**Hand-over after customer visit: face mill for CAT50 machining centres**

The customer machines alloy-steel and cast-iron housings, cutting flat faces and square shoulders. He needs an indexable face mill complete with its CAT50 arbor. His programs are written for a 3-inch (76.2 mm) cutter.

**Fit.** Spindle and tool changer follow ASME B5.50, size 50: 7:24 taper, 69.85 mm at the gauge line, flange 98.43 mm across, with its front 19.1 mm ahead of the gauge line. He supplies the 1-8 UNC retention knob.

**Work**
- Square shoulders at least 12 mm deep in one pass.
- Table feed of at least 700 mm/min in alloy steel at 160 m/min.
- Heavy cuts reach 200 N m, usually about 55 mm wide.
- Cast walls and clamps stand up to 70 mm above the surface being cut. The tool's flange must pass over them.
- The cutting edges may sit no more than 115 mm from the gauge line, or he loses travel over his tallest fixture.

**Handling and service**
- Complete tool no heavier than 5 kg without the knob, because operators load the magazine by hand.
- Operators renew worn edges at the machine with hand tools, without taking the rest of the tool apart.
- A crash at the cutting end should not scrap the arbor.

**Environment.** Hot chips, and either dry cutting or flood coolant from outside nozzles. His spindles deliver no coolant through the tool.

**Commercial.** We expect 1,500 tools a year. This is a middle-priced product: cost matters, but he will not accept a tool that loses its accuracy.

**Our shop.** We are a toolmaker working bar steel by turning, milling and grinding. We cannot mill a piece once it has been through our hardening furnace, and we have no means of pressing carbide.

## Design

**What the cut asks for**

At 160 m/min a 76.2 mm cutter turns at 160,000 / (π × 76.2) = 668 rpm. A torque of 200 N m at 38.1 mm radius is 5.25 kN. A cut 55 mm wide, centred, spans 92° of the cutter, so with teeth 60° apart one or two are cutting. I design for 2.7 kN on each of two teeth, 5.4 kN together, sideways at the edges. If the torque peaks while one tooth cuts alone, that tooth takes all of it.

**Edges and teeth**

1. **Insert: APKT 160408, bought.** It measures 16.5 x 9.525 x 4.76 mm and has two usable corners. Its long edge gives about 14 mm of cutting depth. A smaller insert with a 10 mm edge would be cheaper but cannot cut the 12 mm shoulder. A 45° insert cannot leave a square wall at all. We cannot press carbide, so a catalogue insert is the only sensible choice.

2. **Six teeth.** At 0.2 mm a tooth, six give 668 × 6 × 0.2 = 802 mm/min. Five give 668 and miss the 700 target. More than six would take chip room from each gullet.

3. **Seats cut straight into the body.** Each insert lies on a floor and against two walls that lean at its 11° relief. The walls are 2.4 mm high. The floor contact is an estimated 78 mm², so 2,700 N gives about 35 N/mm², and 5,400 N on a lone tooth about 69 N/mm², against a yield point near 1,100 N/mm². Separate seat shims would protect the body in a crash, but they add six pieces and six more fits. I leave them out at this price.

4. **One screw per insert.** An M4 x 11 countersunk screw holds the insert. Its tapped hole lies 0.1 mm toward the walls, so the cone pulls the insert into the corner. The operator renews an edge with one T15 key. Full thread engagement is about 4.8 mm, or 1.2 diameters.

**Getting over the walls without growing too long**

5. **A slim neck between flange and cutter.** The edges stand 50.8 mm ahead of the cutter's back face. With the cutter directly on the flange, only 50.8 mm would clear the walls, and 70 is needed. A neck 31.7 mm long raises this to 82.5 mm and puts the edges 101.6 mm from the gauge line.

6. **Neck diameter 49.5 mm.** A neck as wide as the flange would hit the walls and add about 1.4 kg, taking the tool from 4.2 to 5.6 kg. At the neck's root the bending moment is 5.4 kN × 82.5 mm = 446 N m. The section modulus is about 11,900 mm³, so the stress is 37 N/mm² before the effect of the 2.5 mm fillet. The section through the key pockets, nearer the cutter, sees about the same. Even tripled by the notches, about 110 N/mm² in reversed bending is low against the roughly 300 N/mm² that the steel's core endures.

**Joining cutter and arbor**

7. **Ground pilot and shoulder.** I use the 1-inch shell mill fit of ASME B94.19, so a damaged cutter comes off and the arbor stays in use. The 25.39 mm pilot centres the 25.4 mm bore, and the shoulder alone stops the cutter. The pilot's end keeps 1.5 mm of clearance.

8. **One central screw, 1/2-20 UNF.** Tightened to 180 N m it pulls about 180 / (0.2 × 0.0127) = 71 kN. On a stress area of 103 mm² that is 690 N/mm², about 70% of the 970 N/mm² proof stress of class 12.9. At 140 N m it would pull only 55 kN, and losing a quarter of that to scatter would leave the shoulder joint about to unload in the heaviest cut. The head sits in a recess, 9.1 mm behind the cutting plane.

9. **Two drive keys.** Friction at the shoulder carries about 71 kN × 0.12 × 19 mm = 162 N m, short of 200, so clamping alone is not enough. If friction carried nothing, each key would bear 200 / (2 × 0.0209) = 4.8 kN. The flank contact in the cutter is 6.2 x 4.2 mm, which gives about 184 N/mm². Separate keys can be hardened, ground and replaced. Lugs milled on the arbor would stand in the way of grinding the shoulder and could not be renewed.

**Materials and making, at 1,500 a year**

- **Arbor:** case-hardening steel 20MnCr5, turned from bar, slotted, carburised, blackened and ground. The hard case resists wear at each tool change and the core stays tough. Grinding asks for run-outs at the pilot's foot and between the taper and the flange. Threads are cut first and kept out of the carburising.
- **Cutter body:** wear steel 450 HB, bought already hardened. We cannot mill after our furnace, and hardening finished seats would move them. It is turned, slotted and ground in the bore and on the back face. The teeth are then cut on five axes from those ground faces, and the body is nickel plated with fits and threads masked. Each gullet must be open along the seat's normal.
- **Drive keys:** 42CrMo4, milled from square bar, hardened, ground on the flanks and blackened.
- **Arbor screw:** 42CrMo4, turned, threaded, broached, hardened to the strength of class 12.9 and blackened.
- **Bought:** six inserts, six insert screws, and two M4 x 8 socket head screws for the keys.

No coolant passages are cut in the body, since the spindles supply none.

**Putting it together**

1. Clean all faces and stand the arbor in a fixture.
2. Put both keys in their pockets and screw them down with threadlocker.
3. Slide the cutter over the pilot with its cross slot on the keys, and turn it back against them.
4. Tighten the arbor screw to 180 N m with a torque wrench and see that the shoulder is closed.
5. Seat the six inserts and tighten their screws.
6. Measure runout and tool length, oil the bright steel and guard the edges.

**Check against the brief**

| Target | Verdict |
|---|---|
| CAT50 to ASME B5.50, 1-8 UNC knob | Met as drawn: 7:24 taper, 69.85 mm at the gauge line, flange 98.43 mm with its front 19.1 mm ahead, 1-8 UNC thread |
| 76.2 mm cutter, square shoulders | Met as drawn; to be measured on a presetter with bought inserts |
| 12 mm deep in one pass | Met, about 14 mm |
| Feed of 700 mm/min | Met, 802 mm/min at 0.2 mm a tooth |
| 200 N m | To be tested: the stresses above are moderate, but the shoulder joint can unload at one edge if the arbor screw loses more than two fifths of its pull |
| Flange clears 70 mm walls | Met, 82.5 mm |
| Edges within 115 mm of gauge line | Met, 101.6 mm |
| 5 kg without knob | Met, 4.2 kg |
| Edge change by hand at the machine | Met, one screw each |
| Crash spares the arbor | To be tested: a damaged cutter comes off, but a hard crash can still mark the keys, pilot or shoulder |
| Chips and outside coolant | To be tested: the steel is plated or blackened, but bare ground faces need oil in storage |
| 1,500 a year | To be confirmed: at an estimated 232 minutes a body, the teeth take 5,800 five-axis hours a year, which the shop must find or cut down |
| Middle price | Not costed: the pieces and the teeth's machine hours must be priced before release |
| Keeps its accuracy | To be tested; taper and pilot are hardened and ground |

**Where it is weak**

- The heaviest cut puts 5.4 kN × 50.8 mm = 274 N m on the shoulder joint. A full ring clamped with 71 kN holds about 570 N m before one edge unloads. With the key slots taken out, it holds only about 475 N m in their direction, and about 355 N m if a quarter of the pull is lost to scatter. This joint needs the first test, with the screw torque controlled, and release waits for the result.
- Cutting the teeth takes most of the body's cost, with an estimated 232 minutes on five axes still to be timed.
- Without shims, a crash that marks a seat can scrap the body.
- The insert screw holes leave only about 1 mm of wall to the rim.
- Insert makes differ slightly, so the chosen make must be measured before the seats are released.

The model does not yet include any change from the joint test or the insert measurement: it still has the arbor screw joint and the seats as described above.

design.py (build123d, millimetres) builds the pieces and their assembly, and ends with product, the parts list, where each made piece names the folder of its shop programs. Its other words: order: each copy with the way it comes from, and how far; show: about six seconds of the product at work; stands: false if it is held, hung or bolted down; mounted: what a wall, door or bench holds; spins: how it spins; part_of: the larger machine; yearly: how many are made in a year; spec: the ratings, loads, sizes and flows of such a product.

FILE: design.py
"""3-inch 90 degree face mill with six APKT 1604 inserts, on a CAT50 shell mill arbor."""
from math import cos, radians, tan

from build123d import *


TAN30 = tan(radians(30))
UP, DOWN = (Align.CENTER, Align.CENTER, Align.MIN), (Align.CENTER, Align.CENTER, Align.MAX)
EDGE = 0.4  # broken edges
FLOOR_R = 0.76  # at the floor of slots and key pockets
RELIEF_W, RELIEF_DEPTH, RELIEF_R, RELIEF_RAMP = 2, 0.3, 1, 0.7  # run-outs of ground faces
M4, M4_PITCH, M4_DRILL = 4, 0.7, 3.3

# Shank: CAT50 to ASME B5.50. Heights count from the small end.
GAUGE_D, GAUGE_Z, TAPER = 69.85, 101.6, 7 / 24
TAIL_D, TAIL_CHAMFER, COLLAR_D = GAUGE_D - TAPER * GAUGE_Z, 1, 69.4
FLANGE_D, FLANGE_BACK, FLANGE_FRONT = 98.43, GAUGE_Z + 3.2, GAUGE_Z + 19.1
GROOVE_D, GROOVE_Z, GROOVE_ROOT = 91.3, GAUGE_Z + 11.1, 3.75  # the straight relief under the tool changer's 60 degree V
GAUGE_PIN_D, OVER_PINS = 7, 107.25  # the standard's size over two pins sets the flanks
GROOVE_APEX_D = OVER_PINS - 3 * GAUGE_PIN_D
GROOVE_KNEE_D, GROOVE_MOUTH = GROOVE_APEX_D + GROOVE_ROOT / TAN30, (FLANGE_D - GROOVE_APEX_D) * TAN30
SLOT_W, SLOT_CHAMFER = 25.9, 1.2
SLOT_LIP = (FLANGE_D**2 - SLOT_W**2) ** 0.5 / 2  # where a flank meets the rim
SLOT_FLOORS = {-1: 37.7, 1: 35.3}  # distance from the axis, by the sign of Y
BALANCE_D, BALANCE_MOUTH, BALANCE_DEPTH = 10, 12.4, 14.5  # blind hole that balances the deeper slot
KNOB_D, KNOB_PITCH, KNOB_THREAD = 25.4, 25.4 / 8, 45  # 1-8 UNC for the machine's retention knob
KNOB_DRILL, KNOB_DEPTH = 22.225, 56
KNOB_PILOT_D, KNOB_PILOT_L, KNOB_MOUTH = 26.2, 6, 29

# Nose: 1-inch shell mill arbor to ASME B94.19
NECK_D, NECK_FILLET, SHOULDER_Z = 49.5, 2.5, GAUGE_Z + 50.8
BORE_D, BORE_L, BORE_CHAMFER = 25.4, 19, 1  # in the cutter
PILOT_D, PILOT_L, PILOT_CHAMFER = BORE_D - 0.01, 17.5, 1  # h6
NOSE_Z = SHOULDER_Z + PILOT_L
NOSE_THREAD, NOSE_DRILL, NOSE_MOUTH = 28, 11.5, 14.5  # the tap drill runs right through

# Drive keys, 3/8 inch, each on a radial ISO 4762 screw
KEY_W, KEY_T, KEY_RISE, KEY_CHAMFER = 9.53, 7, 5, 0.8
KEY_FLOOR, KEY_DROP = 17, 8.5  # the screw lies KEY_DROP under the shoulder
KEY_POCKET_W, KEY_END_PLAY = KEY_W + 0.02, 0.2  # snug on the flanks, which carry the torque; free at the round end
KEY_HOLE, KEY_CBORE_D, KEY_CBORE_DEPTH = 4.5, 7.5, 4.2
KEY_SCREW_L, KEY_TAP_DEPTH, KEY_DRILL_DEPTH = 8, 6.5, 8
CAP_D, CAP_SOCKET_AF, CAP_SOCKET_DEPTH = 7, 3, 2.2
KEY_PLACES = [Rot(Z=a) * Plane.YZ.offset(KEY_FLOOR).location * Pos(0, SHOULDER_Z - KEY_DROP) for a in (180, 0)]

# Arbor screw, 1/2-20 UNF, its head as high as an ASME B18.3 cap screw's, with a socket for a 3/8 inch hexagon key
SCREW_D, SCREW_PITCH, SCREW_L, SCREW_THREAD = 12.7, 25.4 / 20, 32, 26
HEAD_D, HEAD_H, SCREW_CHAMFER = 31, 12.7, 1
SOCKET_AF, SOCKET_DEPTH, SOCKET_DRILL_DEPTH = 9.6, 7, 7.7

# Cutter body. Heights count from its back face.
CUT_D, CUT_H, TEETH, FIRST_TOOTH = 76.2, 50.8, 6, -90
HUB_D, HUB_H, HUB_CHAMFER, HUB_BLEND = 60, 10, 0.8, 4
BODY_D, BODY_H, FLARE_Z, FLARE_R = 73.6, 49.4, 29, 15
DISH_D, DISH_DEPTH, DISH_RAMP = 58, 0.7, 1.2
RECESS_D, RECESS_CHAMFER = 37, 0.5
WEB_Z, PASSAGE_D = 29, 14  # floor of the recess and hole for the arbor screw
KEYWAY_W, KEYWAY_DEPTH = 9.9, 6

# Insert: APKT 160408 PDER to ISO 1832. Its base lies on XY, and the corner that cuts at -X, +Y.
INSERT_W, INSERT_L, INSERT_T = 9.525, 16.5, 4.76  # the 85 degree parallelogram, INSERT_T over the base
CLEARANCE, END_ANGLE, NOSE_R = 11, 5, 0.8
FLANK_SLOPE, END_SLOPE = tan(radians(CLEARANCE)), tan(radians(END_ANGLE))
WIPER_L, WIPER_ANGLE, WIPER_RAMP = 2.1, 4, 0.9  # the short edge that smooths the floor
EDGE_RISE, RAKE_DISH = 0.5, 0.7  # the edges climb to the cutting corners; the rake face is hollow
CORNER_H = INSERT_T + EDGE_RISE
INSERT_HOLE, SINK_D = 4.4, 7  # 60 degree countersink
SINK_Z = INSERT_T - RAKE_DISH - (SINK_D - INSERT_HOLE) / 2 / TAN30

# Insert screw: M4, 60 degree head, ISO 10664 size 15 socket
SIXLOBE_HEAD_D, SIXLOBE_RIM, SIXLOBE_D = 5.7, 0.7, 3.35
SIXLOBE_DEPTH, SIXLOBE_L = 1.6, 11
SIXLOBE_CONE = (SIXLOBE_HEAD_D - M4) / 2 / TAN30

# Seat for the APKT 1604, and gullet, in the insert's frame
AXIAL_RAKE, RADIAL_RAKE = 2, -10
SEAT_YAW = 1.1  # sets the climbing edge square to the work
POCKET_DEPTH, POCKET_RUNOUT = 2.4, 2
GULLET = [(5.1, 17), (-18, 17), (-18, -39), (5.7, -19, 20), (8, -3, 50)]  # x, y and radius of its corners
CORNER_RELIEF_D, CORNER_RELIEF_AT, CORNER_RELIEF_DEPTH = 4.5, (3.2, -8.1), 1.2  # frees the idle corner
UNDERCUT_D = 1.8  # drilled along the foot of both walls, it frees the insert's base edges
SCREW_BIAS = 0.1  # the tapped hole lies toward both walls, so the head wedges the insert in
SCREW_AXIS = Pos(Vector(1, -1).normalized() * SCREW_BIAS)
SEAT_CBORE_D, SEAT_CBORE_DEPTH = 4.3, 2  # leads the screw in, lets it lean and keeps the thread off the seat
SEAT_TAP_DEPTH, SEAT_DRILL_DEPTH = 8.5, 14  # the drill comes out in the gullet behind


def drill_point(d):
    """Height of a 140 degree point."""
    return d / 2 * tan(radians(20))


def corners(sketch, *places):
    """The vertices of a sketch at these places."""
    return [sketch.vertices().sort_by_distance(p)[0] for p in places]


def tooth(n):
    """The frame of tooth n: origin under the insert's middle, X inward, Y to the cutter's end, Z the way it cuts."""
    corner = Rot(Z=FIRST_TOOTH + n * 360 / TEETH) * Pos(CUT_D / 2, 0, CUT_H)
    rake = Rot(X=-AXIAL_RAKE) * Rot(Z=RADIAL_RAKE) * Plane((0, 0, 0), (-1, 0, 0), (0, 1, 0)).location
    (x, y), flare = insert_outline()[-1], EDGE_RISE * FLANK_SLOPE
    return corner * rake * Rot(Z=-SEAT_YAW) * Pos(flare - x, -flare - y, -CORNER_H)


def insert_outline():
    """The insert at the height INSERT_T; it is the same after half a turn."""
    x, foot = -INSERT_W / 2, WIPER_L + WIPER_RAMP
    y = INSERT_L / 2 - x * END_SLOPE
    end = [(-x, y - INSERT_W * END_SLOPE), (x + foot, y - foot * END_SLOPE),
           (x + WIPER_L, y + WIPER_L * tan(radians(WIPER_ANGLE))), (x, y)]
    return [(-u, -v) for u, v in end] + end


def pocket_outline(z):
    """The seat, z over its floor: walls at the insert's inner side and lower end, open at the other two."""
    inset = (INSERT_T - z) * FLANK_SLOPE
    inner, end = INSERT_W / 2 - inset, inset / cos(radians(END_ANGLE)) - INSERT_L / 2
    outer, top = -INSERT_W / 2 - POCKET_RUNOUT, INSERT_L / 2 + POCKET_RUNOUT
    return [(inner, end - inner * END_SLOPE), (inner, top), (outer, top), (outer, end - outer * END_SLOPE)]


def wall_feet():
    """Planes in the seat's inner corner, with Z along the foot of the side wall and of the end wall."""
    corner, side, _, end = map(Vector, pocket_outline(0))
    return [Plane(corner, (0, 0, 1), far - corner) for far in (side, end)]


def make_arbor():
    rim, root, neck, pilot = FLANGE_D / 2, GROOVE_D / 2, NECK_D / 2, PILOT_D / 2
    shank = [(TAIL_D / 2, 0), (GAUGE_D / 2, GAUGE_Z), (COLLAR_D / 2, GAUGE_Z + RELIEF_RAMP), (COLLAR_D / 2, FLANGE_BACK)]
    groove = [(rim, GROOVE_MOUTH / 2), (GROOVE_KNEE_D / 2, GROOVE_ROOT / 2), (root, GROOVE_ROOT / 2)]
    flange = [(rim, FLANGE_BACK), *[(r, GROOVE_Z - half) for r, half in groove],
              *[(r, GROOVE_Z + half) for r, half in groove[::-1]], (rim, FLANGE_FRONT)]
    nose = [(neck, FLANGE_FRONT), (neck, SHOULDER_Z), (pilot - RELIEF_DEPTH, SHOULDER_Z),
            (pilot - RELIEF_DEPTH, SHOULDER_Z + RELIEF_W - RELIEF_RAMP), (pilot, SHOULDER_Z + RELIEF_W), (pilot, NOSE_Z)]
    screw_hole = [(NOSE_MOUTH / 2, NOSE_Z), (SCREW_D / 2, NOSE_Z - (NOSE_MOUTH - SCREW_D) / 2 / TAN30),
                  (SCREW_D / 2, NOSE_Z - NOSE_THREAD), (NOSE_DRILL / 2, NOSE_Z - NOSE_THREAD),
                  (NOSE_DRILL / 2, KNOB_DEPTH + drill_point(KNOB_DRILL - NOSE_DRILL))]
    knob_hole = [(KNOB_DRILL / 2, KNOB_DEPTH), (KNOB_DRILL / 2, KNOB_THREAD), (KNOB_D / 2, KNOB_THREAD),
                 (KNOB_D / 2, KNOB_PILOT_L), (KNOB_PILOT_D / 2, KNOB_PILOT_L),
                 (KNOB_PILOT_D / 2, (KNOB_MOUTH - KNOB_PILOT_D) / 2 / TAN30), (KNOB_MOUTH / 2, 0)]
    with BuildPart() as arbor:
        with BuildSketch(Plane.XZ) as section:
            Polygon(*shank, *flange, *nose, *screw_hole, *knob_hole, align=None)
            fillet(corners(section, (neck, FLANGE_FRONT)), NECK_FILLET)
            fillet(corners(section, (COLLAR_D / 2, FLANGE_BACK), (pilot - RELIEF_DEPTH, SHOULDER_Z)), RELIEF_R)
            chamfer(corners(section, (TAIL_D / 2, 0)), TAIL_CHAMFER)
            chamfer(corners(section, (pilot, NOSE_Z)), PILOT_CHAMFER)
            chamfer(corners(section, (rim, FLANGE_BACK), (rim, FLANGE_FRONT), (neck, SHOULDER_Z)), EDGE)
        revolve(axis=Axis.Z)

        # Drive slots, chamfered at the rim, and the balancing hole
        half, lip = SLOT_W / 2, SLOT_LIP - SLOT_CHAMFER
        for side, floor in SLOT_FLOORS.items():
            flank = [(half, floor), (half, lip), (half + rim - lip, rim)]
            with BuildSketch(Plane.XY.offset(GAUGE_Z)) as slot:
                Polygon(*[(side * x, side * y) for x, y in flank + [(-x, y) for x, y in flank[::-1]]], align=None)
                fillet(corners(slot, (half, side * floor), (-half, side * floor)), FLOOR_R)
            extrude(amount=FLANGE_FRONT - GAUGE_Z, mode=Mode.SUBTRACT)
        with Locations(Plane.XZ.offset(SLOT_FLOORS[-1]) * Pos(0, GROOVE_Z)):
            CounterSinkHole(BALANCE_D / 2, BALANCE_MOUTH / 2, BALANCE_DEPTH, 90)

        # Key pockets and their tapped holes
        for place in KEY_PLACES:
            with BuildSketch(Plane(place)):
                SlotCenterPoint((0, KEY_DROP), (0, -KEY_END_PLAY), KEY_POCKET_W)
            extrude(amount=neck - KEY_FLOOR, mode=Mode.SUBTRACT)
            floor = arbor.faces().filter_by(Axis.X).sort_by_distance(place.position)[0]
            fillet(floor.edges().sort_by(Axis.Z)[:-1], FLOOR_R)
            with Locations(place):
                Hole(M4 / 2, KEY_TAP_DEPTH)
                Hole(M4_DRILL / 2, KEY_DRILL_DEPTH)
    return arbor.part


def make_cutter_body():
    hub, rim, bore, dish = HUB_D / 2, BODY_D / 2, BORE_D / 2, BODY_H - DISH_DEPTH
    with BuildPart() as body:
        with BuildSketch(Plane.XZ) as section:
            Polygon((bore, 0), (hub, 0), (hub, HUB_H), (rim, FLARE_Z), (rim, BODY_H),
                    (DISH_D / 2 + DISH_RAMP, BODY_H), (DISH_D / 2, dish), (RECESS_D / 2, dish),
                    (RECESS_D / 2, WEB_Z), (PASSAGE_D / 2, WEB_Z), (PASSAGE_D / 2, BORE_L),
                    (bore + RELIEF_DEPTH, BORE_L), (bore + RELIEF_DEPTH, BORE_L - RELIEF_W),
                    (bore, BORE_L - RELIEF_W), align=None)
            fillet(corners(section, (rim, FLARE_Z)), FLARE_R)
            fillet(corners(section, (hub, HUB_H)), HUB_BLEND)
            chamfer(corners(section, (hub, 0)), HUB_CHAMFER)
            chamfer(corners(section, (bore, 0)), BORE_CHAMFER)
            chamfer(corners(section, (RECESS_D / 2, dish)), RECESS_CHAMFER)
        revolve(axis=Axis.Z)
        with BuildSketch(Plane.YZ):
            RectangleRounded(KEYWAY_W, 2 * KEYWAY_DEPTH, FLOOR_R)
        extrude(amount=rim, both=True, mode=Mode.SUBTRACT)

        # On each tooth: gullet, seat, corner relief, undercuts, tapped hole
        seats = [Plane(tooth(n)) for n in range(TEETH)]
        with BuildSketch(*[seat.offset(POCKET_DEPTH) for seat in seats]) as gullet:
            Polygon(*[corner[:2] for corner in GULLET], align=None)
            for x, y, radius in GULLET[-2:]:
                fillet(corners(gullet, (x, y)), radius)
        extrude(amount=rim, mode=Mode.SUBTRACT)
        with BuildSketch(*[seat.offset(INSERT_T) for seat in seats]):
            Polygon(*pocket_outline(INSERT_T), align=None)
        extrude(amount=-INSERT_T, taper=CLEARANCE, mode=Mode.SUBTRACT)
        with BuildSketch(*[seat.offset(-CORNER_RELIEF_DEPTH) for seat in seats]), Locations(CORNER_RELIEF_AT):
            Circle(CORNER_RELIEF_D / 2)
        extrude(amount=INSERT_T, mode=Mode.SUBTRACT)
        with BuildSketch(*[seat * foot.location for seat in seats for foot in wall_feet()]):
            Circle(UNDERCUT_D / 2)
        extrude(amount=INSERT_L, mode=Mode.SUBTRACT)
        with Locations(*[seat * SCREW_AXIS for seat in seats]):
            Hole(M4_DRILL / 2, SEAT_DRILL_DEPTH)
            Hole(M4 / 2, SEAT_TAP_DEPTH)
            Hole(SEAT_CBORE_D / 2, SEAT_CBORE_DEPTH)
    return body.part


def make_insert():
    """Bought."""
    x, y, top = INSERT_W / 2 + 0.2, INSERT_L / 2 + 1, 2 * INSERT_T
    with BuildPart() as insert:
        with BuildSketch(Plane.XY.offset(CORNER_H)):
            Polygon(*insert_outline(), align=None)
            offset(amount=EDGE_RISE * FLANK_SLOPE, kind=Kind.INTERSECTION)
        extrude(amount=-CORNER_H, taper=CLEARANCE)
        upright = insert.edges().group_by(Axis.Z)[1]
        fillet(upright.filter_by(lambda edge: abs(edge.center().X) > SINK_D / 2), NOSE_R)

        # The rake face: an arc that twists from one cutting corner to the other
        for end in (y, -y):
            rise = EDGE_RISE * end / (INSERT_L / 2)
            left, right = INSERT_T + rise, INSERT_T - rise
            with BuildSketch(Plane.XZ.offset(-end)):
                with BuildLine():
                    ThreePointArc((-x, left), (0, INSERT_T - RAKE_DISH), (x, right))
                    Polyline((x, right), (x, top), (-x, top), (-x, left))
                make_face()
        loft(ruled=True, mode=Mode.SUBTRACT)
        with Locations((0, 0, SINK_Z)):
            Cone(INSERT_HOLE / 2, INSERT_HOLE / 2 + INSERT_T * TAN30, INSERT_T, align=UP, mode=Mode.SUBTRACT)
        Hole(INSERT_HOLE / 2, CORNER_H)
    return insert.part


def make_drive_key():
    with BuildPart() as key:
        with BuildSketch() as outline:
            Circle(KEY_W / 2)
            Rectangle(KEY_W, KEY_DROP + KEY_RISE, align=(Align.CENTER, Align.MIN))
            chamfer(outline.vertices().group_by(Axis.Y)[-1], KEY_CHAMFER)
        extrude(amount=KEY_T)
        chamfer(key.edges().group_by(Axis.Z)[0], KEY_CHAMFER)
        with Locations((0, 0, KEY_T)):
            CounterBoreHole(KEY_HOLE / 2, KEY_CBORE_D / 2, KEY_CBORE_DEPTH)
    return key.part


def make_arbor_screw():
    shank, head, socket, floor = SCREW_D / 2, HEAD_D / 2, SOCKET_AF / 2, HEAD_H - SOCKET_DRILL_DEPTH
    with BuildPart() as screw:
        with BuildSketch(Plane.XZ) as section:
            Polygon((0, -SCREW_L), (shank, -SCREW_L), (shank, 0), (head, 0), (head, HEAD_H),
                    (socket, HEAD_H), (socket, floor), (0, floor - drill_point(SOCKET_AF)), align=None)
            chamfer(corners(section, (shank, -SCREW_L), (head, HEAD_H)), SCREW_CHAMFER)
            chamfer(corners(section, (head, 0)), EDGE)
            fillet(corners(section, (shank, 0)), EDGE)
        revolve(axis=Axis.Z)
        with BuildSketch(Plane.XY.offset(HEAD_H)):
            RegularPolygon(socket, 6, major_radius=False)
        extrude(amount=-SOCKET_DEPTH, mode=Mode.SUBTRACT)
    return screw.part


def make_insert_screw():
    """Bought. The origin is at the wide end of the head's cone."""
    head, tip = SIXLOBE_HEAD_D / 2, SIXLOBE_RIM - SIXLOBE_L
    with BuildPart() as screw:
        with BuildSketch(Plane.XZ) as section:
            Polygon((0, tip), (M4 / 2, tip), (M4 / 2, -SIXLOBE_CONE), (head, 0),
                    (head, SIXLOBE_RIM), (0, SIXLOBE_RIM), align=None)
            chamfer(corners(section, (M4 / 2, tip)), EDGE)
            fillet(corners(section, (head, SIXLOBE_RIM)), EDGE)
        revolve(axis=Axis.Z)
        with BuildSketch(Plane.XY.offset(SIXLOBE_RIM)):
            Circle(SIXLOBE_D / 2)
            with PolarLocations(0.55 * SIXLOBE_D, 6):
                Circle(0.19 * SIXLOBE_D, mode=Mode.SUBTRACT)
        extrude(amount=-SIXLOBE_DEPTH, mode=Mode.SUBTRACT)
    return screw.part


def make_key_screw():
    """Bought."""
    with BuildPart() as screw:
        Cylinder(CAP_D / 2, M4, align=UP)
        Cylinder(M4 / 2, KEY_SCREW_L, align=DOWN)
        rims = screw.edges().sort_by(Axis.Z)
        chamfer([rims[0], rims[-1]], EDGE)
        with BuildSketch(Plane.XY.offset(M4)):
            RegularPolygon(CAP_SOCKET_AF / 2, 6, major_radius=False)
        extrude(amount=-CAP_SOCKET_DEPTH, mode=Mode.SUBTRACT)
    return screw.part


if __name__ == "__main__":
    on_arbor = Pos(0, 0, SHOULDER_Z)
    seats = [on_arbor * tooth(n) for n in range(TEETH)]
    # The head bears on the walls' side of the countersink; the screw leans in its thread's play, and is drawn straight
    in_sink = SCREW_AXIS * Pos(0, 0, SINK_Z + ((SIXLOBE_HEAD_D - INSERT_HOLE) / 2 + SCREW_BIAS) / TAN30)
    insert, insert_screw, key, key_screw = make_insert(), make_insert_screw(), make_drive_key(), make_key_screw()
    assembly = Compound(children=[
        make_arbor(),  # Arbor-1
        *[place * key for place in KEY_PLACES],  # Drive key
        *[place * Pos(0, 0, KEY_T - KEY_CBORE_DEPTH) * key_screw for place in KEY_PLACES],  # Key screw
        on_arbor * make_cutter_body(),  # Cutter body-1
        on_arbor * Pos(0, 0, WEB_Z) * make_arbor_screw(),  # Arbor screw-1
        *[seat * insert for seat in seats],  # Insert
        *[seat * in_sink * insert_screw for seat in seats],  # Insert screw
    ])


def thread(male, d, pitch, z0, z1):
    return {"male": male, "d": d, "pitch": pitch, "from": [0, 0, z0], "to": [0, 0, z1]}


product = {
    "name": "3-inch indexable face mill on a CAT50 arbor",
    "yearly": 1500,
    "part_of": "machining centre",
    "stands": False,  # it can be stood on its small end, but is kept in a rack or in the machine
    "mounted": ["Arbor-1"],  # not bolted down: the drawbar pulls it into the spindle by the user's knob
    "pieces": {
        "Arbor": {"folder": "arbor", "material": "case-hardening steel 20MnCr5",
                  "finish": "ground steel", "inside": "blackened steel",  # all unground faces are black, the neck too
                  "threads": [thread(False, SCREW_D, SCREW_PITCH, NOSE_Z, NOSE_Z - NOSE_THREAD),
                              thread(False, KNOB_D, KNOB_PITCH, KNOB_PILOT_L, KNOB_THREAD)]},
        "Cutter body": {"folder": "cutter_body", "material": "wear steel 450 HB", "finish": "satin nickel"},
        "Insert": {"bought": f"carbide milling insert ISO 1832 APKT 160408 PDER, {INSERT_L} x {INSERT_W} x {INSERT_T}, TiN coated",
                   "material": "tungsten carbide", "finish": "gold", "grams": 7},
        "Drive key": {"folder": "drive_key", "material": "alloy steel 42CrMo4", "finish": "blackened steel"},
        "Arbor screw": {"folder": "arbor_screw", "material": "alloy steel 42CrMo4", "finish": "blackened steel",
                        "threads": [thread(True, SCREW_D, SCREW_PITCH, SCREW_THREAD - SCREW_L, -SCREW_L)]},
        "Key screw": {"bought": f"ISO4762 M4x{KEY_SCREW_L}", "finish": "blackened steel"},  # set with threadlocker
        "Insert screw": {"bought": f"insert screw M4x{SIXLOBE_L}, 60 degree countersunk head, hexalobular T15, class 12.9",
                         "material": "alloy steel 42CrMo4", "finish": "blackened steel", "grams": 1,
                         "threads": [thread(True, M4, M4_PITCH, -SIXLOBE_CONE - M4_PITCH, SIXLOBE_RIM - SIXLOBE_L)]},
    },
    "order": [
        {"put": ["Arbor-1"]},
        *[{"put": [f"{piece}-{n + 1}"], "from": list(Plane(place).z_dir), "travel": 20}
          for n, place in enumerate(KEY_PLACES) for piece in ("Drive key", "Key screw")],
        {"put": ["Cutter body-1"], "from": [0, 0, 1], "travel": 30},
        {"put": ["Arbor screw-1"], "from": [0, 0, 1], "travel": 60},
        *[{"put": [f"{piece}-{n + 1}"], "from": list(Plane(tooth(n)).z_dir), "travel": 40}
          for n in range(TEETH) for piece in ("Insert", "Insert screw")],
    ],
    "spins": {"axis": [0, 0, 1], "at": [0, 0, 0]},
    "show": [{"move": {"spin": 720}, "seconds": 6, "steady": True}],
    "spec": {
        "size": [FLANGE_D, None, SHOULDER_Z + CUT_H],
        "grams": 4200,
        "mates": [["Arbor-1", "CAT50 holder"], ["Arbor-1", "CAT50 stud seat"]],
        "loads": [  # a heavy cut of 200 N m: on one of two teeth in the work, and on the whole cutter
            {"on": "Insert-1", "newtons": 2700, "way": [-1, 0, 0], "at": [0, -CUT_D / 2, SHOULDER_Z + BODY_H - 2]},
            {"on": "Cutter body-1", "newtons": 5400, "way": [-1, 0, 0], "at": [0, -BODY_D / 2, SHOULDER_Z + BODY_H - 2]}],
    },
}
